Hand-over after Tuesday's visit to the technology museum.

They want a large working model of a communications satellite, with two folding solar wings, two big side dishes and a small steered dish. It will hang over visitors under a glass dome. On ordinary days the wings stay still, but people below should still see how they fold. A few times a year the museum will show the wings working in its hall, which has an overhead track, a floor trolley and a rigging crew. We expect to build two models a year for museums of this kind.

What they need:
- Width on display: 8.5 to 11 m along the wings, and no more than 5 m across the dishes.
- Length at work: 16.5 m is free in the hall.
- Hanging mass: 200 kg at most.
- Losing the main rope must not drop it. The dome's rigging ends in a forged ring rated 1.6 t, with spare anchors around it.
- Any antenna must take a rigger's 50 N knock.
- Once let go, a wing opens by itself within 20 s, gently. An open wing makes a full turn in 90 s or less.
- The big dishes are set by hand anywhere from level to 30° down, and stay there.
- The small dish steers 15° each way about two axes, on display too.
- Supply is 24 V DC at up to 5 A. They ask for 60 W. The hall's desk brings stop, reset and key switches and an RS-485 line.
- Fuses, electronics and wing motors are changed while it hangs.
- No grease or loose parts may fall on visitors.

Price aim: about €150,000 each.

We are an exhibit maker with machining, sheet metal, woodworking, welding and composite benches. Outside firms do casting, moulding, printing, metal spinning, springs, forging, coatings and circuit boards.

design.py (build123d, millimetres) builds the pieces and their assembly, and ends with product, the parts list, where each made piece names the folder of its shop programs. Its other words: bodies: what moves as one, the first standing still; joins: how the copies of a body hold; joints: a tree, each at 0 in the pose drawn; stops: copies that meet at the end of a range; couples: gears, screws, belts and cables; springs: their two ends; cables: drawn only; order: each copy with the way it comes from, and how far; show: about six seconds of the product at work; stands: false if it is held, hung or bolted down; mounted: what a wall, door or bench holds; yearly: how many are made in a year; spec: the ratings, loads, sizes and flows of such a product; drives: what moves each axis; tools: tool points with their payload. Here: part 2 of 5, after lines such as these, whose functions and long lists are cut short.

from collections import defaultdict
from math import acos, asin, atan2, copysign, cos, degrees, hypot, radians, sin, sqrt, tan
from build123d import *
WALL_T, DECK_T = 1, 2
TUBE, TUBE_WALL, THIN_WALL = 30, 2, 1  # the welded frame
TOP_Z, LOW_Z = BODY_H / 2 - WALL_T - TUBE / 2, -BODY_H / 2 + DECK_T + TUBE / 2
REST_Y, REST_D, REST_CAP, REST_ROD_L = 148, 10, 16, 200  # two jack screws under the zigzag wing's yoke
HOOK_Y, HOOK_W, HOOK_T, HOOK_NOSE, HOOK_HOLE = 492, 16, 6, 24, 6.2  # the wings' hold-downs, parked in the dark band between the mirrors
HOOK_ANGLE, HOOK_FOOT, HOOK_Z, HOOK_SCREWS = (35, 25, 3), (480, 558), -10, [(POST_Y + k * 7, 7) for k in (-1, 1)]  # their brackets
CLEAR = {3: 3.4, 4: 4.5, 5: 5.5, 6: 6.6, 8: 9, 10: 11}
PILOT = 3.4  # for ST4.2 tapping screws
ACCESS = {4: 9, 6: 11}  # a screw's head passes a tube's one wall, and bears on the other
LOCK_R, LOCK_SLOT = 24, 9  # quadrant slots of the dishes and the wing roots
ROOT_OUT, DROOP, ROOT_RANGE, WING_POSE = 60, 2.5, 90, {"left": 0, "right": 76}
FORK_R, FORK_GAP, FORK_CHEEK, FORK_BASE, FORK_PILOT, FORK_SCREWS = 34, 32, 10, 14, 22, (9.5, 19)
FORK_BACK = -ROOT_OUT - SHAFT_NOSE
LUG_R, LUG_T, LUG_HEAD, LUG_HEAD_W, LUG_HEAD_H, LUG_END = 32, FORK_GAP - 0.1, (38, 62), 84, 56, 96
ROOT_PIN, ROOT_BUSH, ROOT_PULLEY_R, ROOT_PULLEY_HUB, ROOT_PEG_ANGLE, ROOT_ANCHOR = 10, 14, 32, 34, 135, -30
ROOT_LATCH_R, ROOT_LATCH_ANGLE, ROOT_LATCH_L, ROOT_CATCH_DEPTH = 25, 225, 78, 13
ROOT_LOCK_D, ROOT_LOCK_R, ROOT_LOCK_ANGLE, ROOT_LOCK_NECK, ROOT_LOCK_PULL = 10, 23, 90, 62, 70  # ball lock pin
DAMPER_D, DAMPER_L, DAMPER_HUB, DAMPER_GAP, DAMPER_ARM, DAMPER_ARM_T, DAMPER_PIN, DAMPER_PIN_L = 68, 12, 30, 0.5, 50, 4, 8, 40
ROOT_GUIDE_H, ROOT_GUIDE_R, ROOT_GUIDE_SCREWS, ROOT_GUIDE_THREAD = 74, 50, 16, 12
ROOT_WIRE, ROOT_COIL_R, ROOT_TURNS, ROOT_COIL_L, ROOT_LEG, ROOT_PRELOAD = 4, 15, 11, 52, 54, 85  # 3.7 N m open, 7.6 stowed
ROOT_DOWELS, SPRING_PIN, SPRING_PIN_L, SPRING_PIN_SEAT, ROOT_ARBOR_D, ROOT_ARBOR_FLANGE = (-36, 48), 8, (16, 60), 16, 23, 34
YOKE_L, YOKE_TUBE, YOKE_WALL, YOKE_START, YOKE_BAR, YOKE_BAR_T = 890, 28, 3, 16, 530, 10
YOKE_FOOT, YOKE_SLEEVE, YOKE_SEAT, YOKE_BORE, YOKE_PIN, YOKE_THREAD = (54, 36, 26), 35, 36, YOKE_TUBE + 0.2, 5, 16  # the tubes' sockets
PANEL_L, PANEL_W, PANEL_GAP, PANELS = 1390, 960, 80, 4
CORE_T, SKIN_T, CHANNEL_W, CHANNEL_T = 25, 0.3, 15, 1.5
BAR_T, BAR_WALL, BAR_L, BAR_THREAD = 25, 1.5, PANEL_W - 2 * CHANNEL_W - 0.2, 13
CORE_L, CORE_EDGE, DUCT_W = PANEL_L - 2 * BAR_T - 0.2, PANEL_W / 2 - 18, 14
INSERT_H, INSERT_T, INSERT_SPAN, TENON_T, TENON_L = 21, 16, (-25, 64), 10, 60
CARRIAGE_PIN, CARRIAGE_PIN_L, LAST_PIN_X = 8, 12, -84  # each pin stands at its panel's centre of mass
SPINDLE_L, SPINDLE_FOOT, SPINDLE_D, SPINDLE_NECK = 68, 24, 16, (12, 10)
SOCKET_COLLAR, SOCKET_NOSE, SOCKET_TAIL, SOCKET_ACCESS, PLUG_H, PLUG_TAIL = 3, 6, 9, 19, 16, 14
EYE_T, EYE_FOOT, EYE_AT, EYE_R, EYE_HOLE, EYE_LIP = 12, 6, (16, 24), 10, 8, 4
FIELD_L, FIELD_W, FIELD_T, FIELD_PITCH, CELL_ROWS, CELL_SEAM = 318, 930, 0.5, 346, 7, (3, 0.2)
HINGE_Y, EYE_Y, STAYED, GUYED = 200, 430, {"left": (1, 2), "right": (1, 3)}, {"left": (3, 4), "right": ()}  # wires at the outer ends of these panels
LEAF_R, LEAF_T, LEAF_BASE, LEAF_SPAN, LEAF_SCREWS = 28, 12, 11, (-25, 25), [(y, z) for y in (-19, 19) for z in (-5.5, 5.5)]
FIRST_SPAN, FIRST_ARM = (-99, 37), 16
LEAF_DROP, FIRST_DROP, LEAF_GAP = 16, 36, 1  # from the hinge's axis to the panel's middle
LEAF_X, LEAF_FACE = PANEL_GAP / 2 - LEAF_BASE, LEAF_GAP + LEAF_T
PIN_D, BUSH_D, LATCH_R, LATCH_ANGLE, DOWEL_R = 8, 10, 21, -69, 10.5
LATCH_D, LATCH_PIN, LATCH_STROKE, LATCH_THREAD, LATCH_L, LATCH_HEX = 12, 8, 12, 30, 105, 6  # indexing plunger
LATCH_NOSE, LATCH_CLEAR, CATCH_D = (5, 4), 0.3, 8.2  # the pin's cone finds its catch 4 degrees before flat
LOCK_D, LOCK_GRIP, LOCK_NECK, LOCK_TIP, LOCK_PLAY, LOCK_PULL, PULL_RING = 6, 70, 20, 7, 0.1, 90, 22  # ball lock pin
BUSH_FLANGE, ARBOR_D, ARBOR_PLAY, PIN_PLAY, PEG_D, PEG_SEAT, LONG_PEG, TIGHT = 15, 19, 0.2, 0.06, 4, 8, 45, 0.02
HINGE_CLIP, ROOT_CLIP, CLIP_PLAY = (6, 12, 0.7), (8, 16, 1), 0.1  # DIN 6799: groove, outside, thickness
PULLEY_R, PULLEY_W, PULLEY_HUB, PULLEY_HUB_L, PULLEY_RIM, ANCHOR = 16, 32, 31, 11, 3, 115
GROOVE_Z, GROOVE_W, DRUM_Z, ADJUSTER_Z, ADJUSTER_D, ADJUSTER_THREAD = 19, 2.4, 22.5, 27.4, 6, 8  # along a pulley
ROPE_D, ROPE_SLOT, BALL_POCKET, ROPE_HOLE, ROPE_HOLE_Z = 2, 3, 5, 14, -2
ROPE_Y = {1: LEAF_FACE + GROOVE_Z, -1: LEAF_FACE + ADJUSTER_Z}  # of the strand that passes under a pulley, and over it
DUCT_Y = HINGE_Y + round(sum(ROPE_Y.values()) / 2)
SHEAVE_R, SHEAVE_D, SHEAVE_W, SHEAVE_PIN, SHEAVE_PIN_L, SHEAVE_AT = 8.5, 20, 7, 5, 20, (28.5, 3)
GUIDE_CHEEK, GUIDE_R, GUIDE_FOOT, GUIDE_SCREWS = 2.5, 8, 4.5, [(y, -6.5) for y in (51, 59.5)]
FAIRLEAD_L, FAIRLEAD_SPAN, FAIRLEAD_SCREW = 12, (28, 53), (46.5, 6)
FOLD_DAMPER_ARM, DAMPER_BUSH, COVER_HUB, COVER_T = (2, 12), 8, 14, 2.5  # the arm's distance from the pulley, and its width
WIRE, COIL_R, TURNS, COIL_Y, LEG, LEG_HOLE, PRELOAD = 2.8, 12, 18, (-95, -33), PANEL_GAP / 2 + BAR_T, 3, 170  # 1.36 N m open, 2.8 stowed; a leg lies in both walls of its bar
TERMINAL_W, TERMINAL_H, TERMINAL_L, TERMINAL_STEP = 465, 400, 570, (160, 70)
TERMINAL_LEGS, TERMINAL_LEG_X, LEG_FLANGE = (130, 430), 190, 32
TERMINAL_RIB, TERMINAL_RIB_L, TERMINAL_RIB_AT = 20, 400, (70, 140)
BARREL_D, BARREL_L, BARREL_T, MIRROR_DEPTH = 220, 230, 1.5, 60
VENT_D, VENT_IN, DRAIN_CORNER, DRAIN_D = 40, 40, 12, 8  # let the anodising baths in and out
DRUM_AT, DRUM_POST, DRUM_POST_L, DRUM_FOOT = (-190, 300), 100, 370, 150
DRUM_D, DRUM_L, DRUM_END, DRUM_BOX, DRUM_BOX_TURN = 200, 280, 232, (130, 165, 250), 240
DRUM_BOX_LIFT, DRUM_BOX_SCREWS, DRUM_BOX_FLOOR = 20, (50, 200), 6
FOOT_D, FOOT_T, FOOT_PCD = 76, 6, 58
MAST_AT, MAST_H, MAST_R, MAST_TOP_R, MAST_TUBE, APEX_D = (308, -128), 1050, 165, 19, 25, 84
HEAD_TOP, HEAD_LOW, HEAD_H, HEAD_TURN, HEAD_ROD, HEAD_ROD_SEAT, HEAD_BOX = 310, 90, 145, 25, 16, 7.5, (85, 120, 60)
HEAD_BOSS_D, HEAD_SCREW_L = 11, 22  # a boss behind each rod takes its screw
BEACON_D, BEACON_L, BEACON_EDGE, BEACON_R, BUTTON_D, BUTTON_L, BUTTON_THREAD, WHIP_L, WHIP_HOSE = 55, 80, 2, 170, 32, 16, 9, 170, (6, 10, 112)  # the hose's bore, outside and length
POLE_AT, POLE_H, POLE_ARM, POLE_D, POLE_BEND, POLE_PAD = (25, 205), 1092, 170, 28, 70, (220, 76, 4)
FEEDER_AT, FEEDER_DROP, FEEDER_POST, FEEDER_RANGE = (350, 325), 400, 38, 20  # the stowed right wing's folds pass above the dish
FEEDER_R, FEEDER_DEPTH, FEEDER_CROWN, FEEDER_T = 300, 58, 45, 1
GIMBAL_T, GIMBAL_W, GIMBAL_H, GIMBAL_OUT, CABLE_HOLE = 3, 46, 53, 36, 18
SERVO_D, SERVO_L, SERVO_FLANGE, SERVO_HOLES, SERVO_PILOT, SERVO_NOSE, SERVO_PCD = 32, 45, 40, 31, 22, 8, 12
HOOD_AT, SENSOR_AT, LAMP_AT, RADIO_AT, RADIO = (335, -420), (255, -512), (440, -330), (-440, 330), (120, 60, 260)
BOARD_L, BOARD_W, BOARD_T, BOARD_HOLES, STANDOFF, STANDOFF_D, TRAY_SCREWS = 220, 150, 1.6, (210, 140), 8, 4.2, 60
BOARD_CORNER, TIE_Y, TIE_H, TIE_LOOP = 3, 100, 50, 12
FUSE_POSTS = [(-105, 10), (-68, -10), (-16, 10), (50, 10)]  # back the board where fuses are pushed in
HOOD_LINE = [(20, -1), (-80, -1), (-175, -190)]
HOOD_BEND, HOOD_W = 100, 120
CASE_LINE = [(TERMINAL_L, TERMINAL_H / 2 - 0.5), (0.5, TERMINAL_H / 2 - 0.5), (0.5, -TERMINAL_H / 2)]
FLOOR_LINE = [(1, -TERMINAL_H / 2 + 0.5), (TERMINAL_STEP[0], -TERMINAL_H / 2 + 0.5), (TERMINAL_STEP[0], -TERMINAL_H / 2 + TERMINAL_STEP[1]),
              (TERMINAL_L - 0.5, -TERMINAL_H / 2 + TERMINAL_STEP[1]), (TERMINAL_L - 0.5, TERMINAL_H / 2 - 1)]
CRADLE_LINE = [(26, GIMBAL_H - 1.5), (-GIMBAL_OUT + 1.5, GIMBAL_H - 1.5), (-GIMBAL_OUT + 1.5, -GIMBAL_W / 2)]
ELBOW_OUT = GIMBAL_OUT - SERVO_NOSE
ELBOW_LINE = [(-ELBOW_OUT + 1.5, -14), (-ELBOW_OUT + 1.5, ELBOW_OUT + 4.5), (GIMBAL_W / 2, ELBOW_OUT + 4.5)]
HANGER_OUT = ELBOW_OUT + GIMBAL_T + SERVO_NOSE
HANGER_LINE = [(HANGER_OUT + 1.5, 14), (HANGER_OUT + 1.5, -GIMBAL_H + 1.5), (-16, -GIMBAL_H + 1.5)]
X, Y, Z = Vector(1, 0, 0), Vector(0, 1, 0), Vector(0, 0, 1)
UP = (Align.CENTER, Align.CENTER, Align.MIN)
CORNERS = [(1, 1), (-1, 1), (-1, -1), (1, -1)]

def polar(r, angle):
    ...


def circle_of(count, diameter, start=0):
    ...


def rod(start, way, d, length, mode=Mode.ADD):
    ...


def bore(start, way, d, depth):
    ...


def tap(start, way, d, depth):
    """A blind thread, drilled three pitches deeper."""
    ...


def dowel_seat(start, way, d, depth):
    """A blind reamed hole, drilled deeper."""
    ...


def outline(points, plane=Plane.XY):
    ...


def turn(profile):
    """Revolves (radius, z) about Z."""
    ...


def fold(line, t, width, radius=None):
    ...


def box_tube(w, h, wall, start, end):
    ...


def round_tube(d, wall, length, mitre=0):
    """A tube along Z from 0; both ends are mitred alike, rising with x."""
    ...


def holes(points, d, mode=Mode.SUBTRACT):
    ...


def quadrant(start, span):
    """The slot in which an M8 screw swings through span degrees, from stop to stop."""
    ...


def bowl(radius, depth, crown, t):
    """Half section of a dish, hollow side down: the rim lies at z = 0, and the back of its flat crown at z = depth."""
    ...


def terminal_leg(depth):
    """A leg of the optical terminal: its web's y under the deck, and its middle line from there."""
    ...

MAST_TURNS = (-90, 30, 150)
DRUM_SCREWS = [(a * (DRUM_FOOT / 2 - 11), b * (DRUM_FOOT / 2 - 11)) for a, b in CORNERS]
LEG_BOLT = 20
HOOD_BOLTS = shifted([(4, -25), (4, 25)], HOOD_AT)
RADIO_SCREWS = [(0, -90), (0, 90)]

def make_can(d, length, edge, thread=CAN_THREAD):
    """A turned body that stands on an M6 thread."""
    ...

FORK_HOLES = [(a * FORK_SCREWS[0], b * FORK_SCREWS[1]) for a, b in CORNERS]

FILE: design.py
# ---------------------------------------------------------------- wing root and yoke
FORK_Y = FORK_GAP / 2 + FORK_CHEEK
ROOT_COIL_Y = -FORK_Y - ROOT_WIRE / 2 - 1
ROOT_DOWEL_Z = ROOT_COIL_R + (ROOT_WIRE + SPRING_PIN) / 2
ROOT_ROPE_Y = {1: FORK_Y + ADJUSTER_Z, -1: FORK_Y + GROOVE_Z}
ROOT_GUIDE_T = FORK_Y + PULLEY_W + DAMPER_GAP - LUG_HEAD_W / 2
ROOT_LATCH, ROOT_CATCH = polar(ROOT_LATCH_R, ROOT_LATCH_ANGLE), polar(ROOT_LATCH_R, ROOT_LATCH_ANGLE + DROOP)
FORK_LOCK = polar(ROOT_LOCK_R, ROOT_LOCK_ANGLE)
LUG_LOCKS = [polar(ROOT_LOCK_R, ROOT_LOCK_ANGLE + DROOP + pose) for pose in WING_POSE.values()]
ROOT_PEGS = circle_of(2, 2 * DOWEL_R, ROOT_PEG_ANGLE)
PULLEY_PEGS = circle_of(2, 2 * DOWEL_R)
ROOT_ARBOR_L = ROOT_COIL_L + ROOT_WIRE + 4
YOKE_END = YOKE_L - PANEL_GAP / 2 - YOKE_BAR_T
YOKE_ANGLE = degrees(atan2(HINGE_Y - YOKE_START, YOKE_END - LUG_HEAD[1]))
ROPE_ANGLE = degrees(atan2(DUCT_Y - sum(ROOT_ROPE_Y.values()) / 2, YOKE_END - LUG_HEAD[1]))
YOKE_TUBE_L = hypot(HINGE_Y - YOKE_START, YOKE_END - LUG_HEAD[1]) - YOKE_FOOT[2]


def tube_start(k):
    """At the floor of one of the lug's sockets: z runs along the tube, and x points out of the V."""
    x, y = polar(1, YOKE_ANGLE)
    return Plane((LUG_HEAD[1], k * YOKE_START, 0), x_dir=(-y, k * x, 0), z_dir=(x, k * y, 0))


def make_root_fork():
    with BuildPart() as fork:
        with BuildSketch(Plane.XZ):
            Circle(FORK_R)
            Rectangle(-FORK_BACK, 2 * FORK_R, align=(Align.MAX, Align.CENTER))
            holes([(0, 0)], ROOT_PIN)
            holes([FORK_LOCK], ROOT_LOCK_D + LOCK_PLAY)
        extrude(amount=FORK_Y, both=True)
        with Locations((FORK_BACK + FORK_BASE, 0, 0)):
            Box(100, FORK_GAP, 100, align=(Align.MIN, Align.CENTER, Align.CENTER), mode=Mode.SUBTRACT)
        extrude(Plane.XZ.offset(FORK_GAP / 2) * quadrant(-DROOP - ROOT_RANGE, ROOT_RANGE), FORK_CHEEK, dir=-Y, mode=Mode.SUBTRACT)
        bore((FORK_BACK, 0, 0), X, FORK_PILOT, FORK_BASE)
        for y, z in FORK_HOLES:
            bore((FORK_BACK, y, z), X, CLEAR[6], FORK_BASE)
        bore((ROOT_LATCH[0], -FORK_Y, ROOT_LATCH[1]), Y, LATCH_D, FORK_CHEEK)
        bore((ROOT_DOWELS[0], -FORK_Y, ROOT_DOWEL_Z), Y, SPRING_PIN - TIGHT, FORK_CHEEK)
        for x, z in ROOT_PEGS:
            bore((x, FORK_Y, z), -Y, PEG_D - TIGHT, FORK_CHEEK)
    return fork.part


def make_root_lug():
    with BuildPart() as lug:
        with BuildSketch(Plane.XZ):
            Circle(LUG_R)
            Polygon((0, -LUG_R), (LUG_HEAD[0], -LUG_HEAD_H / 2), (LUG_HEAD[0], LUG_HEAD_H / 2), (0, LUG_R), align=None)
            holes([(0, 0)], ROOT_BUSH)
            holes([(LOCK_R, 0)], 8)
            holes(LUG_LOCKS, ROOT_LOCK_D + LOCK_PLAY)
        extrude(amount=LUG_T / 2, both=True)
        head = [(x, k * h / 2) for k in (-1, 1) for x, h in ((LUG_HEAD[0], LUG_HEAD_H), (LUG_HEAD[1] - 6, LUG_HEAD_H), (LUG_HEAD[1] + 10, YOKE_FOOT[1]), (LUG_END, YOKE_FOOT[1]))[::-k]]
        with BuildSketch(Plane.XZ) as side:
            Polygon(*head, align=None)
            fillet(side.vertices().group_by(Axis.X)[2], 10.5)
        extrude(amount=LUG_HEAD_W / 2, both=True)
        for k in (-1, 1):
            seat = tube_start(k)
            bore(seat.origin, seat.z_dir, YOKE_BORE, 2 * YOKE_SEAT)
            bore(seat.origin + seat.z_dir * YOKE_SEAT / 2 + Z * YOKE_FOOT[1] / 2, -Z, YOKE_PIN + 0.1, YOKE_FOOT[1])
        dowel_seat((ROOT_DOWELS[1], -LUG_HEAD_W / 2, ROOT_DOWEL_Z), Y, SPRING_PIN - TIGHT, SPRING_PIN_SEAT)
        bore((ROOT_CATCH[0], -LUG_T / 2, ROOT_CATCH[1]), Y, CATCH_D, ROOT_CATCH_DEPTH)
        dowel_seat((DAMPER_ARM, LUG_HEAD_W / 2, 0), -Y, DAMPER_PIN - TIGHT, SPRING_PIN_SEAT)
        for k in (-1, 1):
            tap((DAMPER_ARM, LUG_HEAD_W / 2, k * ROOT_GUIDE_SCREWS), -Y, 4, ROOT_GUIDE_THREAD)
    return lug.part


def rope_slot(start, bend, end, y):
    """The plan of an open slot along x, in which a strand bends toward +y over a shoe."""
    shoe, low = y + ROPE_D / 2 + 0.1, y - ROPE_SLOT / 2
    with BuildSketch() as slot:
        Polygon((start - 1, low), (end, low), (end, shoe + ROPE_SLOT), (bend, shoe + ROPE_SLOT), (bend, shoe), (start - 1, shoe), align=None)
        holes([(bend, shoe + ROOT_GUIDE_R)], 2 * ROOT_GUIDE_R)
    return slot.sketch


def make_root_guide():
    """Sits between the lug's head and the damper's arm, and turns both strands along the yoke's tube."""
    start, end = LUG_HEAD
    with BuildPart() as guide:
        with Locations((start, LUG_HEAD_W / 2, 0)):
            Box(end - start, ROOT_GUIDE_T, ROOT_GUIDE_H, align=(Align.MIN, Align.MIN, Align.CENTER))
        for k, y in ROOT_ROPE_Y.items():
            extrude(Pos(0, 0, k * (ROPE_SLOT / 2 - ROOT_PULLEY_R)) * rope_slot(start, DAMPER_ARM, end, y), ROOT_GUIDE_H, dir=-Z * k, mode=Mode.SUBTRACT)
            bore((DAMPER_ARM, LUG_HEAD_W / 2, k * ROOT_GUIDE_SCREWS), Y, CLEAR[4], ROOT_GUIDE_T)
        bore((DAMPER_ARM, LUG_HEAD_W / 2, 0), Y, DAMPER_PIN + 0.3, ROOT_GUIDE_T)
    return guide.part


def make_fairlead():
    """Behind the yoke's bar, it turns both strands square to the hinge; x runs toward the root, and -y outward."""
    inner, outer = FAIRLEAD_SPAN
    with BuildPart() as lead_block:
        with Locations((0, -outer, 0)):
            Box(FAIRLEAD_L, outer - inner, CORE_T, align=(Align.MIN, Align.MIN, Align.CENTER))
        for y in ROPE_Y.values():
            extrude(Pos(0, 0, ROPE_SLOT / 2) * rope_slot(0, 0, FAIRLEAD_L, -y), CORE_T, dir=-Z, mode=Mode.SUBTRACT)
        bore((0, -FAIRLEAD_SCREW[0], FAIRLEAD_SCREW[1]), X, CLEAR[4], FAIRLEAD_L)
    return lead_block.part


def make_damper():
    """The case of a rotary damper; a pin of the lug takes its arm's force, and two screws keep it on."""
    with BuildPart() as case:
        rod((0, 0, DAMPER_GAP), Z, DAMPER_D, DAMPER_L - 2 * DAMPER_GAP)
        with BuildSketch(Plane.XY.offset(DAMPER_GAP)):
            Rectangle(DAMPER_ARM, 18, align=(Align.MIN, Align.CENTER))
            with Locations((DAMPER_ARM, 0)):
                RectangleRounded(18, 2 * ROOT_GUIDE_SCREWS + 10, 4)
            holes([(DAMPER_ARM, 0)], DAMPER_PIN + 0.2)
            holes([(DAMPER_ARM, k * ROOT_GUIDE_SCREWS) for k in (-1, 1)], CLEAR[4])
        extrude(amount=DAMPER_ARM_T)
        bore((0, 0, 0), Z, DAMPER_HUB + 0.1, DAMPER_L)
    return case.part


def make_damper_hub(pin):
    with BuildPart() as hub:
        rod((0, 0, 0), Z, DAMPER_HUB, DAMPER_L)
        bore((0, 0, 0), Z, pin + 0.1, DAMPER_L)
        for x, y in PULLEY_PEGS:
            bore((x, y, 0), Z, PEG_D + 0.1, PEG_SEAT)
    return hub.part


def make_sleeve(inner, outer, length):
    with BuildPart() as sleeve:
        r = outer / 2
        turn([(inner / 2, 0), (r - 0.5, 0), (r, 0.5), (r, length - 0.5), (r - 0.5, length), (inner / 2, length)])
    return sleeve.part


def make_root_bush():
    return make_sleeve(ROOT_PIN, ROOT_BUSH + 0.04, FORK_GAP - 1)


def make_root_arbor():
    """Its flange keeps the spring on."""
    with BuildPart() as arbor:
        inner, r, rim, flange = (ROOT_PIN + ARBOR_PLAY) / 2, ROOT_ARBOR_D / 2, ROOT_ARBOR_FLANGE / 2, ROOT_ARBOR_L - 2
        turn([(inner, 0), (r - 0.5, 0), (r, 0.5), (r, flange), (rim, flange), (rim, ROOT_ARBOR_L - 0.5), (rim - 0.5, ROOT_ARBOR_L), (inner, ROOT_ARBOR_L)])
    return arbor.part


def make_pin(d, grip, clip):
    """A hardened and ground hinge pin with a DIN 6799 groove at each end; the clips hold z = 0 to grip."""
    with BuildPart() as pin:
        r, g, w, end = (d - PIN_PLAY) / 2, clip[0] / 2, clip[2] + CLIP_PLAY, 3.5
        turn([(0, -end), (r - 0.5, -end), (r, 0.5 - end), (r, -w), (g, -w), (g, 0), (r, 0), (r, grip), (g, grip), (g, grip + w), (r, grip + w),
              (r, grip + end - 0.5), (r - 0.5, grip + end), (0, grip + end)])
    return pin.part


ROOT_GRIP = ROOT_ARBOR_L + 2 * FORK_Y + PULLEY_W + DAMPER_L + 0.1


def make_root_pin():
    return make_pin(ROOT_PIN, ROOT_GRIP, ROOT_CLIP)


def pulley_lug(pitch_r):
    """How far a pulley's lug reaches out, and how far its two faces lie along the strand that has left the drum."""
    floor = pitch_r - ROPE_D / 2
    back = round(sqrt(floor ** 2 - (floor - 5) ** 2))
    return pitch_r + 5, back, back + ADJUSTER_THREAD


def adjuster_seat(pitch_r, anchor):
    return Rot(0, 0, anchor) * Location(Plane((pitch_r, pulley_lug(pitch_r)[2], ADJUSTER_Z), x_dir=X, z_dir=Y))


def pulley_profile(pitch_r, hub_d, pin):
    """A pulley as it is turned, with a flange from which the lug is milled."""
    inner, hub, r, floor = pin / 2 + 0.05, hub_d / 2, pitch_r + PULLEY_RIM, pitch_r - ROPE_D / 2
    low, high, flange = GROOVE_Z - GROOVE_W / 2, GROOVE_Z + GROOVE_W / 2, round(hypot(*pulley_lug(pitch_r)[::2]) + 0.5)
    return [(inner, 0), (hub - 0.5, 0), (hub, 0.5), (hub, PULLEY_HUB_L), (r, PULLEY_HUB_L), (r, low), (floor, low), (floor, high), (r, high), (r, DRUM_Z + 0.2),
            (flange, DRUM_Z + 0.2), (flange, PULLEY_W), (inner, PULLEY_W)]


def pulley_drum(pitch_r, anchor):
    """The outline of a pulley's drum with its lug."""
    floor, (out, back, front) = pitch_r - ROPE_D / 2, pulley_lug(pitch_r)
    heel = (pitch_r - 8, front)
    with BuildSketch() as sketch:
        Circle(floor)
        Polygon((0, back), (out, back), (out, front), heel, polar(floor, degrees(atan2(heel[1], heel[0]) + acos(floor / hypot(*heel)))), align=None)
        fillet(sketch.vertices().sort_by_distance((sqrt(floor ** 2 - back ** 2), back, 0))[0], 3.4)
    return Rot(0, 0, anchor) * sketch.sketch


def make_pulley(pitch_r, hub_d, pin, anchor):
    """One strand lies in the groove, with its ball in a pocket. The other lies on the drum beside it, and runs straight on into its adjuster in the lug.
    The hub leaves room for the tip of a lock pin."""
    r, seat = pitch_r + PULLEY_RIM, Plane(adjuster_seat(pitch_r, anchor))
    with BuildPart() as pulley:
        turn(pulley_profile(pitch_r, hub_d, pin))
        with BuildSketch(Plane.XY.offset(DRUM_Z)):
            Circle(2 * r)
            add(pulley_drum(pitch_r, anchor), mode=Mode.SUBTRACT)
        extrude(amount=PULLEY_W - DRUM_Z, mode=Mode.SUBTRACT)
        for x, y in PULLEY_PEGS:
            bore((x, y, 0), Z, PEG_D + 0.1, PULLEY_W)
        bore(seat.origin, -seat.z_dir, ADJUSTER_D, ADJUSTER_THREAD + 2)
        bore((*polar(r, anchor), GROOVE_Z), polar(-1, anchor), BALL_POCKET, PULLEY_RIM + BALL_POCKET / 2)
    return pulley.part


def make_root_pulley():
    return make_pulley(ROOT_PULLEY_R, ROOT_PULLEY_HUB, ROOT_PIN, ROOT_ANCHOR)


def make_rope_adjuster():
    """A slotted hollow screw, whose lock nut stands on z = 0. The strand's ball passes the lug's thread first, and then seats in the screw's head."""
    with BuildPart() as adjuster:
        rod((0, 0, -ADJUSTER_THREAD), Z, ADJUSTER_D, ADJUSTER_THREAD + 6)
        for z, height in ((0, 2.5), (6, 5)):
            with BuildSketch(Plane.XY.offset(z)):
                RegularPolygon(4, 6, major_radius=False)
            extrude(amount=height)
        bore((0, 0, 11), -Z, BALL_POCKET, 3)
        with BuildSketch():
            SlotCenterPoint((4, 0), (0, 0), GROOVE_W)
        extrude(amount=11, both=True, mode=Mode.SUBTRACT)
    return adjuster.part


def make_torsion_spring(wire, radius, turns, length, leg, hand=1):
    """A coil along Z with a tangent leg at each end; hand is -1 for a left-handed one."""
    with BuildPart() as spring:
        with BuildLine(mode=Mode.PRIVATE):
            coil = Helix(length / turns, length, radius, lefthand=hand < 0).edge()
        with BuildSketch(Plane(coil @ 0, z_dir=coil % 0)):
            Circle(wire / 2)
        count = round(2 * turns)
        sweep(path=Wire([coil.trim(k / count, (k + 1) / count) for k in range(count)]), is_frenet=True)
        out = Vector(*polar(1, hand * (360 * turns + 90)))
        for start, way in ((coil @ 0, -Y * hand), (coil @ 1, out)):
            rod(start - way * 0.2, way, wire - 0.1, leg + 0.2)
    return spring.part


def root_turns(side):
    return ROOT_TURNS + (DROOP + WING_POSE[side]) / 360


def make_root_spring():
    return make_torsion_spring(ROOT_WIRE, ROOT_COIL_R, root_turns("left"), ROOT_COIL_L, ROOT_LEG, -1)


def make_wound_root_spring():
    return make_torsion_spring(ROOT_WIRE, ROOT_COIL_R, root_turns("right"), ROOT_COIL_L, ROOT_LEG, -1)


YOKE_PINS = [(YOKE_SEAT / 2, Y), (YOKE_TUBE_L - YOKE_SEAT / 2, X)]  # along a tube, and which way across it


def make_yoke_tube():
    """Bonded and pinned into a socket at each end, so that no weld softens it. It bears 55 MPa at 150 N m on the yoke, a quarter of its yield."""
    with BuildPart() as tube:
        round_tube(YOKE_TUBE, YOKE_WALL, YOKE_TUBE_L)
        for z, way in YOKE_PINS:
            bore(Z * z - way * YOKE_TUBE / 2, way, YOKE_PIN + 0.1, YOKE_TUBE)
    return tube.part


YOKE_FACE = Plane.XY.rotated((0, -YOKE_ANGLE, 0))  # of a socket, against the bar


def make_yoke_socket():
    """z runs up the tube. A leaf's four screws pass through the yoke's bar into its foot."""
    w, h, foot_l = YOKE_FOOT
    with BuildPart() as socket:
        Box(w, h, 2 * foot_l)
        split(bisect_by=YOKE_FACE, keep=Keep.TOP)
        rod((0, 0, foot_l), Z, YOKE_SLEEVE, YOKE_SEAT)
        bore((0, 0, foot_l), Z, YOKE_BORE, YOKE_SEAT)
        bore((-w / 2, 0, foot_l + YOKE_SEAT / 2), X, YOKE_PIN + 0.1, w)
        for screw in LEAF_SCREWS:
            tap(YOKE_FACE.from_local_coords(screw), YOKE_FACE.z_dir, 6, YOKE_THREAD)
    return socket.part


YOKE_LEAN = radians(DROOP + WING_POSE["right"])
REST_OUT = round(ROOT_OUT - (LOW_Z + REST_D / 2 - 0.5) / tan(YOKE_LEAN) - YOKE_TUBE / 2 / sin(YOKE_LEAN) - REST_CAP, 1)  # from the wall to the cap


def make_yoke_rest():
    """The cap of a jack screw."""
    return make_can(REST_D, REST_CAP, 0.5, BUTTON_THREAD)


HOOK_X = HOOK_NOSE + 0.05
STACK_H = ROOT_OUT + (FIRST_DROP + (2 * PANELS - 1) * LEAF_DROP + CORE_T / 2 + SKIN_T) / cos(radians(DROOP))  # from the wall to the stowed wing's outer face


def make_hook():
    """Holds the stowed wing by the edge of its last panel, against 10 N from all its springs; a finger swings it aside. x runs out of the wall."""
    length = round(STACK_H - HOOK_X + 0.3, 1)
    with BuildPart() as hook:
        with BuildSketch() as side:
            SlotCenterPoint((length / 2, 0), (0, 0), HOOK_W)
            with Locations((length, HOOK_W / 2)):
                Rectangle(HOOK_W, HOOK_NOSE + HOOK_W / 2, align=(Align.MIN, Align.MAX))
            fillet(side.vertices().filter_by(lambda corner: corner.X > length / 2), 2)
            holes([(0, 0)], HOOK_HOLE)
        extrude(amount=HOOK_T)
    return hook.part


def make_hook_bracket():
    """x runs out of the wall, y up, and z along the wall."""
    w, h, t = HOOK_ANGLE
    with BuildPart() as bracket:
        extrude(outline([(0, 0), (w, 0), (w, t), (t, t), (t, h), (0, h)], Plane.XY.offset(-HOOK_FOOT[1])), HOOK_FOOT[1] - HOOK_FOOT[0], dir=Z)
        bore((HOOK_X, 0, -HOOK_Y), Y, CLEAR[6], t)
        for y, z in HOOK_SCREWS:
            bore((0, z - HOOK_Z, -y), X, CLEAR[4], t)
    return bracket.part


# ---------------------------------------------------------------- panels and hinges
# In a bar and its inserts, x runs in from the outer face, y toward the side on which the hinge's axis lies, and z across the wing.
# (z from a hinge's middle, y, thread) for the screws of a leaf and of a rope guide; (z, y, diameter) of plain holes.
HINGE_THREADS = [*((z, y, 6) for z, y in LEAF_SCREWS), *((z, y, 4) for z, y in GUIDE_SCREWS)]
LEG_HOLES = [(k * (HINGE_Y + z), LEAF_DROP - COIL_R, LEG_HOLE) for z in COIL_Y for k in (-1, 1)]
ROPE_HOLES = [(k * DUCT_Y, ROPE_HOLE_Z, ROPE_HOLE) for k in (-1, 1)]
EYE_HOLES = [(k * EYE_Y, 0, CLEAR[6]) for k in (-1, 1)]
END_BAR_HOLES = [*((k * (HINGE_Y + z), y, CLEAR[d]) for z, y, d in HINGE_THREADS for k in (-1, 1)), *LEG_HOLES, *ROPE_HOLES, *EYE_HOLES, (0, 0, 8.2)]
END_BAR_REAR = [*LEG_HOLES, *ROPE_HOLES, (0, 0, SOCKET_ACCESS), *((k * HINGE_Y, 0, CLEAR[4]) for k in (-1, 1))]  # the inserts' epoxy is injected through the last two
TIP_BAR_HOLES, TIP_BAR_REAR = [*EYE_HOLES, (0, 0, CLEAR[6])], [(0, 0, CLEAR[4])]
YOKE_BAR_HOLES = [*((k * HINGE_Y + z, y, CLEAR[6]) for z, y in LEAF_SCREWS for k in (-1, 1)), *LEG_HOLES, ROPE_HOLES[1]]
YOKE_BAR_THREADS = [(HINGE_Y + z, y, 4) for z, y in (*GUIDE_SCREWS, FAIRLEAD_SCREW)]
TENON_HOLE = PANEL_W / 2 - CHANNEL_T - EYE_Y


def cross_holes(spots, x, depth):
    for z, y, d in spots:
        bore((x, y, z), X, d, depth)


def make_yoke_bar():
    with BuildPart() as bar:
        Box(YOKE_BAR_T, CORE_T, YOKE_BAR, align=(Align.MIN, Align.CENTER, Align.CENTER))
        cross_holes(YOKE_BAR_HOLES + YOKE_BAR_THREADS, 0, YOKE_BAR_T)
        for k in (-1, 1):
            tap((YOKE_BAR_T / 2, 0, k * YOKE_BAR / 2), -Z * k, 6, BAR_THREAD)
    return bar.part


def make_bar(front, rear):
    """A closed tube, stiff enough in torsion to spread the hinges' moment over the width of the skins, on a bond 25 wide."""
    with BuildPart() as bar:
        box_tube(BAR_T, CORE_T, BAR_WALL, -BAR_L / 2, BAR_L / 2)
        cross_holes(front, -BAR_T / 2, BAR_WALL)
        cross_holes(rear, BAR_T / 2 - BAR_WALL, BAR_WALL)
    return bar.part


def make_end_bar():
    return make_bar(END_BAR_HOLES, END_BAR_REAR)


def make_tip_bar():
    return make_bar(TIP_BAR_HOLES, TIP_BAR_REAR)


def insert_holes(hand):
    return [(hand * z, y, d) for z, y, d in (*HINGE_THREADS, (DUCT_Y - HINGE_Y, ROPE_HOLE_Z, ROPE_HOLE))]


def make_insert(hand):
    """Potted into an end bar behind a leaf, whose screws it takes."""
    with BuildPart() as insert:
        with Locations((0, 0, hand * sum(INSERT_SPAN) / 2)):
            Box(INSERT_T, INSERT_H, INSERT_SPAN[1] - INSERT_SPAN[0], align=(Align.MIN, Align.CENTER, Align.CENTER))
        cross_holes(insert_holes(hand), 0, INSERT_T)
    return insert.part


def make_right_insert():
    return make_insert(1)


def make_left_insert():
    return make_insert(-1)


def make_bar_tenon():
    """Potted into each end of a bar, for the screws of the edge channel and a stay eye; one more takes the tip spindle's."""
    with BuildPart() as tenon:
        Box(TENON_T, INSERT_H, TENON_L, align=(Align.MIN, Align.CENTER, Align.MIN))
        cross_holes([(TENON_HOLE, 0, 6)], 0, TENON_T)
        tap((TENON_T / 2, 0, 0), Z, 4, BAR_THREAD)
    return tenon.part


EDGE_SCREWS = [k * (PANEL_L / 2 - BAR_WALL - TENON_T / 2) for k in (-1, 1)]


def channel_holes(pin):
    return [(pin, CLEAR[6]), *((z, CLEAR[4]) for z in EDGE_SCREWS)]


def make_channel(pin):
    with BuildPart() as channel:
        with BuildSketch():
            Rectangle(CORE_T, CHANNEL_W, align=(Align.CENTER, Align.MIN))
            with Locations((0, CHANNEL_T)):
                Rectangle(CORE_T - 2 * CHANNEL_T, CHANNEL_W, align=(Align.CENTER, Align.MIN), mode=Mode.SUBTRACT)
        extrude(amount=PANEL_L / 2, both=True)
        for z, d in channel_holes(pin):
            bore((0, 0, z), Y, d, CHANNEL_T)
    return channel.part


def make_edge_channel():
    return make_channel(0)


def make_last_channel():
    """The last panel has hinges at one end only."""
    return make_channel(LAST_PIN_X)


def make_tip_spindle():
    """The bush of the tip's wire runs on its neck, 30 clear of the stay eyes."""
    with BuildPart() as spindle:
        inner, base, r, neck, step = CLEAR[6] / 2, SPINDLE_FOOT / 2, SPINDLE_D / 2, SPINDLE_NECK[0] / 2, SPINDLE_L - SPINDLE_NECK[1]
        turn([(inner, 0), (base - 0.3, 0), (base, 0.3), (base, 3), (r, 15), (r, step), (neck, step), (neck, SPINDLE_L - 0.3), (neck - 0.3, SPINDLE_L), (inner, SPINDLE_L)])
    return spindle.part


def make_stay_eye():
    """Holds a stay's loop above the back skin; x runs out from the bar's face, y toward the back, and a lip over the skin keeps it from turning."""
    back, (x, y) = CORE_T / 2 + SKIN_T + 0.2, EYE_AT
    with BuildPart() as eye:
        with BuildSketch():
            Polygon((0, -CORE_T / 2), (EYE_FOOT, -CORE_T / 2), (EYE_FOOT, 6), (x, 8), (x + EYE_R, y), (x - EYE_R, y), (0, back + 3), (-EYE_LIP, back + 3), (-EYE_LIP, back), (0, back), align=None)
            holes([EYE_AT], 2 * EYE_R, Mode.ADD)
            holes([EYE_AT], EYE_HOLE)
        extrude(amount=EYE_T)
        bore((0, 0, EYE_T / 2), X, CLEAR[6], EYE_FOOT)
    return eye.part


def make_harness_socket():
    """Its collar stands on z = 0."""
    with BuildPart() as socket:
        rod((0, 0, -SOCKET_TAIL), Z, 8, SOCKET_TAIL + SOCKET_COLLAR + SOCKET_NOSE)
        with BuildSketch():
            RegularPolygon(5, 6, major_radius=False)
        extrude(amount=SOCKET_COLLAR)
    return socket.part


def make_harness_plug():
    """An angled plug; its lead leaves along +y."""
    with BuildPart() as plug:
        rod((0, 0, 0), Z, 11, PLUG_H)
        rod((0, 0, PLUG_H - 5), Y, 7, PLUG_TAIL)
        bore((0, 0, 0), Z, 8, SOCKET_NOSE + 0.5)
    return plug.part


FIELDS = [((k - 1.5) * FIELD_PITCH, 0) for k in range(4)]
FIELD_TABS = [(x + k * (FIELD_L / 2 - 20), y) for x, y in FIELDS for k in (-1, 1)]


def make_skin(leads):
    with BuildPart() as skin:
        with BuildSketch():
            Rectangle(PANEL_L, PANEL_W)
            if leads:
                holes(leads, 8)  # under the cells
        extrude(amount=SKIN_T)
    return skin.part


def make_back_skin():
    return make_skin([])

def make_front_skin():
    return make_skin(FIELD_TABS)


CORES = {"Core": (DUCT_W / 2, DUCT_Y - DUCT_W / 2), "Outer core": (DUCT_Y + DUCT_W / 2, CORE_EDGE)}  # from y to y


def make_core(start, end):
    """One of a panel's four slabs of honeycomb; the harness and the rope loops run in the straight ducts between them."""
    with BuildPart() as core:  # its cells aren't drawn
        Box(CORE_L, end - start, CORE_T, align=UP)
    return core.part


def make_cell_field():
    with BuildPart() as field:
        Box(FIELD_L, FIELD_W, FIELD_T, align=UP)
        with BuildSketch(Plane.XY.offset(FIELD_T)):  # the seams between its rows of cells
            with GridLocations(FIELD_L / CELL_ROWS, 0, CELL_ROWS - 1, 1):
                Rectangle(CELL_SEAM[0], FIELD_W)
        extrude(amount=-CELL_SEAM[1], mode=Mode.SUBTRACT)
    return field.part


LEAF_TOP = -LEAF_DROP + CORE_T / 2
LATCH_AT = polar(LATCH_R, LATCH_ANGLE)
CATCH = polar(LATCH_R, 180 - LATCH_ANGLE)  # takes the other leaf's latch when flat
LOCK_AT = polar(PULLEY_R + PULLEY_RIM + LOCK_D / 2 + 0.5, 90 - WING_POSE["right"])  # just outside the pulley, and in line with the other leaf's in the zigzag
LEAF_PEGS = circle_of(2, 2 * DOWEL_R, 90)


def leaf_holes(drop):
    """(y, z, diameter) through a leaf's base: two rows of screws, and on the first leaf the spring's legs, which pass above its bar."""
    legs = [(y, -COIL_R, LEG_HOLE) for y in (COIL_Y[0], -COIL_Y[1]) if drop == FIRST_DROP]
    return [(y, z - drop, CLEAR[6]) for y, z in LEAF_SCREWS] + legs


def make_leaf(drop, *blocks):
    """Y is the hinge's axis, x runs toward the leaf's own panel, and the hinge folds toward +z. blocks: its base, from y to y and how high."""
    top, low = LEAF_TOP, -LEAF_DROP - CORE_T / 2
    foot = -drop - CORE_T / 2
    with BuildPart() as leaf:
        with BuildSketch(Plane.XZ.offset(-LEAF_FACE)) as eye:
            Circle(LEAF_R)
            heel = [(-LEAF_R, 0), (-LEAF_X, -8), (-LEAF_X, low)]  # stops on the other leaf when flat
            Polygon(*heel, (LEAF_X, foot), (PANEL_GAP / 2, foot), (PANEL_GAP / 2, top), (0, top), align=None)
            fillet(eye.vertices().sort_by_distance(Plane.XY.origin + Vector(LEAF_R, top))[0], 6.5)
            holes([(0, 0)], BUSH_D)
            holes([LATCH_AT], LATCH_D)
            holes([CATCH], CATCH_D)
            holes([LOCK_AT], LOCK_D + LOCK_PLAY)
            holes(LEAF_PEGS, PEG_D - TIGHT)
        extrude(amount=LEAF_T)
        for start, end, height in blocks:
            with Locations((LEAF_X, start, top - height)):
                Box(LEAF_BASE, end - start, height, align=Align.MIN)
        for y, z, d in leaf_holes(drop):
            bore((LEAF_X, y, z), X, d, LEAF_BASE)
    return leaf.part


def make_hinge_leaf():
    return make_leaf(LEAF_DROP, (*LEAF_SPAN, CORE_T))


def make_first_leaf():
    """Deeper, so that the stowed first panel clears the wing root."""
    return make_leaf(FIRST_DROP, (LEAF_SPAN[0], FIRST_SPAN[1], CORE_T + FIRST_DROP - LEAF_DROP), (*FIRST_SPAN, FIRST_ARM))


def guided(drop):
    """The strands that turn round a sheave: the one from under the pulley runs straight into its duct, except at the deeper first leaf."""
    return (1, -1) if drop == FIRST_DROP else (-1,)


def guide_gap(drop):
    """Between a guide's cheeks, from y to y."""
    return -ROPE_Y[-1] - SHEAVE_W / 2 - 0.1, -ROPE_Y[guided(drop)[0]] + SHEAVE_W / 2 + 0.1


def make_guide(drop):
    """A block for the sheaves, on the bar beside a leaf; in the leaf's frame, with z = 0 at the bar's middle. A strand's ball passes under the sheave."""
    (low, high), (x, z), back = guide_gap(drop), SHEAVE_AT, PANEL_GAP / 2
    with BuildPart() as guide:
        with BuildSketch(Plane.XZ.offset(-high - GUIDE_CHEEK)):
            with Locations((x, 0)):
                Rectangle(back - x, CORE_T, align=(Align.MIN, Align.CENTER))
            holes([SHEAVE_AT], 2 * GUIDE_R, Mode.ADD)
            holes([SHEAVE_AT], SHEAVE_PIN + 0.1)
        extrude(amount=high - low + 2 * GUIDE_CHEEK)
        with Locations((back, -INSERT_SPAN[1], 0)):
            Box(GUIDE_FOOT, low + INSERT_SPAN[1], CORE_T, align=(Align.MAX, Align.MIN, Align.CENTER))
        with BuildSketch(Plane.XZ.offset(-high)):
            holes([SHEAVE_AT], SHEAVE_D + 0.8, Mode.ADD)
            Polygon((x, -CORE_T / 2), (back - 3, -CORE_T / 2), (back - 3, 3 - CORE_T / 2), (back, 3 - CORE_T / 2), (back, -2), (x + 6, -2), (x + 6, CORE_T / 2), (x, CORE_T / 2), align=None)
        extrude(amount=high - low, mode=Mode.SUBTRACT)
        for y, z in GUIDE_SCREWS:
            bore((back, -y, z), -X, CLEAR[4], GUIDE_FOOT)
    return guide.part


def make_rope_guide():
    return make_guide(LEAF_DROP)


def make_first_guide():
    return make_guide(FIRST_DROP)


def make_sheave():
    """A ball bearing with a grooved outer ring; its rings are drawn as one."""
    with BuildPart() as sheave:
        half = [(SHEAVE_PIN / 2, SHEAVE_W / 2), (4, SHEAVE_W / 2), (4, SHEAVE_W / 2 - 0.5), (SHEAVE_D / 2, SHEAVE_W / 2 - 0.5)]
        turn([*((r, -z) for r, z in half), *half[::-1]])
        with BuildSketch(Plane.XZ):
            SlotCenterPoint((SHEAVE_D, 0), (SHEAVE_R + 0.1, 0), ROPE_D + 0.2)
        revolve(axis=Axis.Z, mode=Mode.SUBTRACT)
    return sheave.part


FOLD_DAMPER_PIN = Vector(SHEAVE_AT[0], 0, SHEAVE_AT[1] - LEAF_DROP)


def make_fold_damper():
    """The case of a fold's rotary damper; its arm sits on the end of a sheave's axle, in an elastic bush that takes up their misalignment."""
    start, width = FOLD_DAMPER_ARM
    with BuildPart() as case:
        rod((0, 0, DAMPER_GAP), Z, 2 * (PULLEY_R + PULLEY_RIM), DAMPER_L - 2 * DAMPER_GAP)
        with BuildSketch(Plane.XY.offset(start)):
            SlotCenterPoint((FOLD_DAMPER_PIN.length / 2, 0), (0, 0), width)
            holes([(FOLD_DAMPER_PIN.length, 0)], DAMPER_BUSH)
        extrude(amount=DAMPER_ARM_T)
        bore((0, 0, 0), Z, DAMPER_HUB + 0.1, DAMPER_L)
    return case.part


def make_pulley_cover():
    """Keeps the strand on the drum of a hinge that has no damper."""
    with BuildPart() as cover:
        inner, hub, r = PIN_D / 2 + 0.1, COVER_HUB / 2, PULLEY_R + PULLEY_RIM
        turn([(inner, 0), (r - 0.5, 0), (r, 0.5), (r, COVER_T - 0.5), (r - 0.5, COVER_T), (hub, COVER_T), (hub, DAMPER_L - 0.5), (hub - 0.5, DAMPER_L), (inner, DAMPER_L)])
    return cover.part


def make_hinge_bush():
    with BuildPart() as bush:
        r, flange = BUSH_D / 2 + 0.02, LEAF_GAP - 0.05
        turn([(PIN_D / 2, -flange), (BUSH_FLANGE / 2, -flange), (BUSH_FLANGE / 2, 0), (r, 0), (r, LEAF_T - 1), (r - 0.3, LEAF_T - 0.5), (PIN_D / 2, LEAF_T - 0.5)])
    return bush.part


ARBOR_L = -COIL_Y[0] - LEAF_FACE + 2
HINGE_GRIP = ARBOR_L + 2 * LEAF_FACE + PULLEY_W + DAMPER_L + 0.1


def make_hinge_pin():
    return make_pin(PIN_D, HINGE_GRIP, HINGE_CLIP)


def make_hinge_arbor():
    return make_sleeve(PIN_D + ARBOR_PLAY, ARBOR_D, ARBOR_L)


def make_hinge_pulley():
    return make_pulley(PULLEY_R, PULLEY_HUB, PIN_D, ANCHOR)


def hinge_turns(side):
    return TURNS + 2 * WING_POSE[side] / 360


def make_hinge_spring():
    return make_torsion_spring(WIRE, COIL_R, hinge_turns("left"), COIL_Y[1] - COIL_Y[0], LEG)


def make_wound_hinge_spring():
    return make_torsion_spring(WIRE, COIL_R, hinge_turns("right"), COIL_Y[1] - COIL_Y[0], LEG)


def make_latch(length):
    """The body of an indexing plunger with its switch, long enough to end beyond the spring's coil; its pin stands out below z = 0."""
    with BuildPart() as body:
        rod((0, 0, 0), Z, LATCH_D, length)
        with BuildSketch(Plane.XY.offset(length)):
            RegularPolygon(7, 6, major_radius=False)
        extrude(amount=-LATCH_HEX)
        bore((0, 0, 0), Z, LATCH_PIN + 0.06, 3 * LATCH_STROKE)
        bore((0, 0, 0), Z, 5.1, length)
    return body.part


def pull_ring(z):
    """A finger ring in the x-z plane, through a stem that ends at this height."""
    with Locations(Plane.XZ.shift_origin((0, 0, z - 3 + PULL_RING / 2))):
        Torus(PULL_RING / 2, 1.2)


def make_latch_pin(length):
    with BuildPart() as pin:
        r, shoulder, end, (tip, cone) = LATCH_PIN / 2, 2 * LATCH_STROKE, length + 8, LATCH_NOSE
        turn([(0, -LATCH_STROKE), (tip / 2, -LATCH_STROKE), (r, cone - LATCH_STROKE), (r, shoulder), (2.5, shoulder), (2.5, length), (r, length), (r, end), (0, end)])
        pull_ring(end)
    return pin.part


def make_ball_lock_pin(d, grip, neck):
    """Its neck seats on z = 0. The balls in its tip aren't drawn."""
    with BuildPart() as pin:
        r, tip = d / 2 - 0.02, -grip - LOCK_TIP
        turn([(0, tip), (r - 1, tip), (r, tip + 1), (r, 0), (5.5, 0), (5.5, neck), (0, neck)])
        pull_ring(neck)
    return pin.part


# ---------------------------------------------------------------- optical terminal
def make_terminal_case():
    with BuildPart() as case:
        fold(CASE_LINE, WALL_T, TERMINAL_W - 2 * WALL_T)
        bore((0, 0, 0), X, 20, WALL_T)  # vents the barrel
        for a, b in CORNERS:  # under the deck
            bore((TERMINAL_L / 2 + a * (TERMINAL_L / 2 - VENT_IN), TERMINAL_H / 2, b * (TERMINAL_W / 2 - VENT_IN)), -Y, VENT_D, WALL_T)
    return case.part


def make_terminal_floor():
    with BuildPart() as floor:
        fold(FLOOR_LINE, WALL_T, TERMINAL_W - 2 * WALL_T)
    return floor.part


def make_terminal_side():
    low, step = -TERMINAL_H / 2, -TERMINAL_H / 2 + TERMINAL_STEP[1] - 0.5
    with BuildPart() as side:
        with BuildSketch() as sketch:
            Polygon((0, low), (TERMINAL_STEP[0] + 0.5, low), (TERMINAL_STEP[0] + 0.5, step), (TERMINAL_L, step), (TERMINAL_L, -low), (0, -low), align=None)
            chamfer(sketch.vertices().filter_by(lambda corner: corner.X > TERMINAL_L - 1 or corner.X > 1 and corner.Y < low + 1), DRAIN_CORNER)  # open corners, for the last air and the last drop
            fillet(sketch.vertices(), 1)
        extrude(amount=WALL_T)
    return side.part


def make_terminal_rib():
    with BuildPart() as rib:
        box_tube(TERMINAL_RIB, TERMINAL_RIB, BARREL_T, -TERMINAL_RIB_L / 2, TERMINAL_RIB_L / 2)
    return rib.part


def make_terminal_leg(depth):
    with BuildPart() as leg:
        fold(terminal_leg(depth)[1], DECK_T, 45)
        bore((LEG_BOLT, 0, 0), -Y, CLEAR[6], DECK_T)
    return leg.part


def make_long_leg():
    return make_terminal_leg(TERMINAL_LEGS[0])


def make_short_leg():
    return make_terminal_leg(TERMINAL_LEGS[1])


def make_barrel():
    with BuildPart() as barrel:
        round_tube(BARREL_D, BARREL_T, BARREL_L)
    return barrel.part


def make_disc(d, t, hole=0, drains=()):
    with BuildPart() as disc:
        with BuildSketch():
            Circle(d / 2)
            if hole:
                holes([(0, 0)], hole)
            if drains:
                holes(drains, DRAIN_D)
        extrude(amount=t)
    return disc.part


def make_barrel_mirror():
    return make_disc(BARREL_D - 2 * BARREL_T - 0.2, 3, 30)


def make_spider():
    with BuildPart() as spider:
        with BuildSketch():
            Circle(BARREL_D / 2)
            Circle(BARREL_D / 2 - 7, mode=Mode.SUBTRACT)
            Circle(BUTTON_D / 2)
            with PolarLocations(BARREL_D / 4 - 2, 3, 30):
                Rectangle(BARREL_D / 2 - 4, 9)
            holes([(0, 0)], CLEAR[6])
        extrude(amount=DECK_T)
    return spider.part


# ---------------------------------------------------------------- drum antenna, mast, pole and feeder dish
def make_drum_foot():
    with BuildPart() as foot:
        with BuildSketch():
            RectangleRounded(DRUM_FOOT, DRUM_FOOT, 10)
            Circle(DRUM_POST / 2 - 10, mode=Mode.SUBTRACT)
            holes(DRUM_SCREWS, 6)
        extrude(amount=FOOT_T)
    return foot.part


def make_drum_post():
    with BuildPart() as post:
        box_tube(DRUM_POST, DRUM_POST, TUBE_WALL, 0, DRUM_POST_L)
    return post.part


DRUM_BOX_Z = DRUM_L + DECK_T - DRUM_BOX[2] - DRUM_BOX_LIFT


def make_drum():
    with BuildPart() as drum:
        round_tube(DRUM_D, BARREL_T, DRUM_L)
        for z in DRUM_BOX_SCREWS:
            bore((DRUM_D / 2, 0, DRUM_BOX_Z + z), -X, PILOT, 2 * BARREL_T)
    return drum.part


def make_drum_lid():
    return make_disc(DRUM_D + 6, DECK_T, 60)


def make_drum_end():
    return make_disc(DRUM_END, DECK_T, drains=circle_of(2, DRUM_D - 2 * BARREL_T - DRAIN_D - 2))


def make_drum_box():
    """Sits on the drum, about its axis."""
    w, reach, h = DRUM_BOX
    with BuildPart() as box:
        Box(reach, w, h, align=(Align.MIN, Align.CENTER, Align.MIN))
        chamfer(box.edges().group_by(Axis.X)[-1], 12)
        with Locations((0, 0, 4)):
            Box(reach - 12, w - 8, h - 8, align=(Align.MIN, Align.CENTER, Align.MIN), mode=Mode.SUBTRACT)
        for z in DRUM_BOX_SCREWS:  # wells for two screws
            rod((0, 0, z), X, 16, reach - 1)
            bore((0, 0, z), X, CLEAR[4], reach)
            bore((DRUM_D / 2 + DRUM_BOX_FLOOR, 0, z), X, ACCESS[4] + 1, reach)
        bore((0, 0, 0), Z, DRUM_D + 0.1, h)
    return box.part


def make_foot():
    with BuildPart() as foot:
        with BuildSketch():
            Circle(FOOT_D / 2)
            holes([(0, 0)], CABLE_HOLE)
            holes(circle_of(3, FOOT_PCD), 6)
        extrude(amount=FOOT_T)
    return foot.part


MAST_LEAN = degrees(atan2(MAST_R - MAST_TOP_R, MAST_H))
MAST_LEG_L = hypot(MAST_R - MAST_TOP_R, MAST_H)


def make_mast_leg():
    with BuildPart() as leg:
        round_tube(MAST_TUBE, TUBE_WALL, MAST_LEG_L, MAST_LEAN)
    return leg.part


def make_mast_apex():
    return make_disc(APEX_D, FOOT_T, 6, [polar(MAST_TOP_R, angle) for angle in MAST_TURNS])


def head_edge(a, b):
    """The frame and the length of the rod along an edge of the head; z runs down the edge, and x out of the head."""
    top, low = Vector(a * HEAD_TOP / 2, b * HEAD_TOP / 2, 0), Vector(a * HEAD_LOW / 2, b * HEAD_LOW / 2, -HEAD_H)
    way = (low - top).normalized()
    return Plane(top + way * 14, x_dir=Vector(b, -a).cross(way), z_dir=way), round((low - top).length) - 14


HEAD_LIGHTS = [polar(BEACON_R, a) for a in (-45, 45, -135)]


def make_mast_head():
    with BuildPart() as head:
        for side, z in ((HEAD_TOP, 0), (HEAD_LOW, -HEAD_H)):
            with BuildSketch(Plane.XY.offset(z)):
                Rectangle(side, side)
        loft()
        taper = (HEAD_TOP - HEAD_LOW) / HEAD_H
        for z in (-4, 6 - HEAD_H):
            with BuildSketch(Plane.XY.offset(z)):
                RectangleRounded(HEAD_TOP + taper * z - 8, HEAD_TOP + taper * z - 8, 32)
        loft(mode=Mode.SUBTRACT)
        rod((0, 0, 0), -Z, 20, HEAD_H)
        bore((0, 0, 0), -Z, CLEAR[6], HEAD_H)
        for a, b in CORNERS:
            edge, length = head_edge(a, b)
            middle = edge.origin + edge.z_dir * length / 2
            rod(middle - edge.x_dir * HEAD_ROD_SEAT, -edge.x_dir, HEAD_BOSS_D, HEAD_SCREW_L - HEAD_ROD_SEAT)
            bore(edge.origin, edge.z_dir, HEAD_ROD + 0.1, length + 20)
            bore(middle, -edge.x_dir, PILOT, 2 * HEAD_ROD)
        for x, y in circle_of(4, 160):  # lets the powder out
            bore((x, y, 0), -Z, 40, 5)
        for x, y in HEAD_LIGHTS:
            bore((x, y, 0), -Z, 6.1, 5)
    return head.part


HEAD_ROD_L = head_edge(1, 1)[1]


def make_head_rod():
    with BuildPart() as bar:
        rod((0, 0, 0), Z, HEAD_ROD, HEAD_ROD_L)
        bore((HEAD_ROD / 2, 0, HEAD_ROD_L / 2), -X, CLEAR[4], HEAD_ROD)
        bore((HEAD_ROD / 2, 0, HEAD_ROD_L / 2), -X, ACCESS[4], HEAD_ROD_SEAT)
    return bar.part


def make_head_box():
    w, l, h = HEAD_BOX
    with BuildPart() as box:
        Box(l, w, h, align=UP)
        chamfer(box.edges().group_by(Axis.Z)[-1], 3)
        Box(l - 8, w - 8, h - 4, align=UP, mode=Mode.SUBTRACT)
    return box.part


POLE_HORN, PLUG_L = POLE_ARM - 22, 36


def make_pole():
    with BuildPart() as pole:
        with BuildLine():
            FilletPolyline((0, 0, 0), (0, 0, -POLE_H), (0, -POLE_ARM, -POLE_H), radius=POLE_BEND)
        with BuildSketch():
            Circle(POLE_D / 2)
            Circle(POLE_D / 2 - TUBE_WALL, mode=Mode.SUBTRACT)
        sweep()
        bore((0, -POLE_HORN, -POLE_H - POLE_D), Z, CLEAR[6], 2 * POLE_D)
    return pole.part


def make_pole_pad():
    """Doubles the deck over the pole's foot, between two cross beams."""
    with BuildPart() as pad:
        with BuildSketch():
            RectangleRounded(*POLE_PAD[:2], 10)
            holes(circle_of(3, FOOT_PCD), CLEAR[6])
        extrude(amount=POLE_PAD[2])
    return pad.part


def make_pole_plug():
    """Caps the pole's end, and bears the horn's screw."""
    with BuildPart() as plug:
        r, rim = POLE_D / 2 - TUBE_WALL - 0.1, POLE_D / 2
        turn([(0, -2), (rim - 0.5, -2), (rim, -1.5), (rim, 0), (r, 0), (r, PLUG_L - 1), (r - 1, PLUG_L), (0, PLUG_L)])
        bore((0, -r, POLE_ARM - POLE_HORN), Y, CLEAR[6], 2 * r)
    return plug.part


FEEDER_POST_L = FEEDER_DROP - GIMBAL_H - FOOT_T
SERVO_SCREWS = [(a * SERVO_HOLES / 2, b * SERVO_HOLES / 2) for a, b in CORNERS]
SERVO_NOSE_SCREWS = circle_of(3, SERVO_PCD)


def make_feeder_post():
    with BuildPart() as post:
        round_tube(FEEDER_POST, TUBE_WALL, FEEDER_POST_L)
    return post.part


def make_gimbal_cradle():
    with BuildPart() as cradle:
        fold(CRADLE_LINE, GIMBAL_T, GIMBAL_W)
        bore((0, GIMBAL_H, 0), -Y, CABLE_HOLE, GIMBAL_T)
        bore((-GIMBAL_OUT, 0, 0), X, SERVO_PILOT + 0.3, GIMBAL_T)
        for y, z in SERVO_SCREWS:
            bore((-GIMBAL_OUT, y, z), X, CLEAR[3], GIMBAL_T)
    return cradle.part


def make_gimbal_elbow():
    with BuildPart() as elbow:
        fold(ELBOW_LINE, GIMBAL_T, GIMBAL_W)
        for z, y in SERVO_NOSE_SCREWS:
            bore((-ELBOW_OUT, y, z), X, CLEAR[3], GIMBAL_T)
        bore((0, ELBOW_OUT + GIMBAL_T, 0), Y, SERVO_PILOT + 0.3, GIMBAL_T)
        for x, z in SERVO_SCREWS:
            bore((x, ELBOW_OUT + GIMBAL_T, z), Y, CLEAR[3], GIMBAL_T)
    return elbow.part


def make_gimbal_hanger():
    with BuildPart() as hanger:
        fold(HANGER_LINE, GIMBAL_T, 32)
        for y, z in SERVO_NOSE_SCREWS:
            bore((HANGER_OUT, y, z), X, CLEAR[3], GIMBAL_T)
        bore((0, -GIMBAL_H, 0), Y, CLEAR[6], GIMBAL_T)
    return hanger.part


def make_servo_case():
    """It seats on z = 0, and the output points to +z."""
    with BuildPart() as case:
        with BuildSketch():
            RectangleRounded(SERVO_FLANGE, SERVO_FLANGE, 4)
            holes(SERVO_SCREWS, 3)
        extrude(amount=-6)
        rod((0, 0, 0), -Z, SERVO_D, SERVO_L)
        rod((0, 0, 0), Z, SERVO_PILOT, 1.5)
        bore((0, 0, 1.5), -Z, 18.1, 12)
    return case.part


def make_servo_output():
    with BuildPart() as output:
        rod((0, 0, SERVO_NOSE), -Z, 18, SERVO_NOSE + 10.4)
        for x, y in SERVO_NOSE_SCREWS:
            bore((x, y, SERVO_NOSE), -Z, 3, 7)
    return output.part


def make_feeder_dish():
    with BuildPart() as dish:
        revolve(bowl(FEEDER_R, FEEDER_DEPTH, FEEDER_CROWN, FEEDER_T), Axis.Z)
        bore((0, 0, FEEDER_DEPTH), -Z, CLEAR[6], FEEDER_T)
    return dish.part


def make_sensor_hood():
    with BuildPart() as hood:
        fold(HOOD_LINE, DECK_T, HOOD_W, HOOD_BEND)
        for x, y in HOOD_BOLTS:
            bore((x - HOOD_AT[0], 0, y - HOOD_AT[1]), -Y, CLEAR[6], DECK_T)
    return hood.part


def make_radio_case():
    w, h, length = RADIO
    with BuildPart() as case:
        box_tube(w, h, TUBE_WALL, -length / 2, length / 2)
        for x, z in RADIO_SCREWS:
            bore((x, h / 2, z), -Y, PILOT, TUBE_WALL)
    return case.part


# ---------------------------------------------------------------- electrics
BOARD_SCREWS = [(a * BOARD_HOLES[0] / 2, b * BOARD_HOLES[1] / 2) for a in (-1, 0, 1) for b in (-1, 1)] + FUSE_POSTS


def make_tray():
    with BuildPart() as tray:
        with BuildSketch():
            RectangleRounded(BOARD_L + 14, 2 * TIE_Y + 20, 6)
            holes(BOARD_SCREWS, STANDOFF_D)
            holes([(k * TRAY_SCREWS, 0) for k in (-1, 1)], CLEAR[4])
        extrude(amount=DECK_T)
    return tray.part


def make_control_board():
    with BuildPart() as board:
        with BuildSketch():
            RectangleRounded(BOARD_L, BOARD_W, BOARD_CORNER)
            holes(BOARD_SCREWS, 3.2)
        extrude(amount=BOARD_T)
    return board.part


def make_cable_tie():
    with BuildPart() as tie:  # its loop is drawn open, and is pulled tight on the cables
        Box(15, 15, 2, align=UP)
        rod((0, 0, 0), Z, 5, TIE_H - TIE_LOOP / 2)
        rod((0, -2.5, TIE_H), Y, TIE_LOOP + 3, 5)
        bore((0, -2.5, TIE_H), Y, TIE_LOOP, 5)
    return tie.part


def make_grommet(hole, inner, length):
    """Its flange stands on z = 0."""
    with BuildPart() as grommet:
        r, flange = hole / 2 - 0.05, hole / 2 + 2.5
        turn([(inner / 2, -length), (r, -length), (r, 0), (flange, 0), (flange, 1), (inner / 2 + 0.7, 1), (inner / 2, 0.3)])
    return grommet.part


def make_panel_part(head_d, head_h, neck_d, body_l):
    """A socket or button: its head stands on z = 0, and its neck passes the roof."""
    with BuildPart() as part:
        turn([(0, -body_l), (neck_d / 2, -body_l), (neck_d / 2, 0), (neck_d / 2 + 3, 0), (neck_d / 2 + 3, head_h / 2), (head_d / 2, head_h / 2), (head_d / 2, head_h - 2), (head_d / 2 - 2, head_h), (0, head_h)])
    return part.part
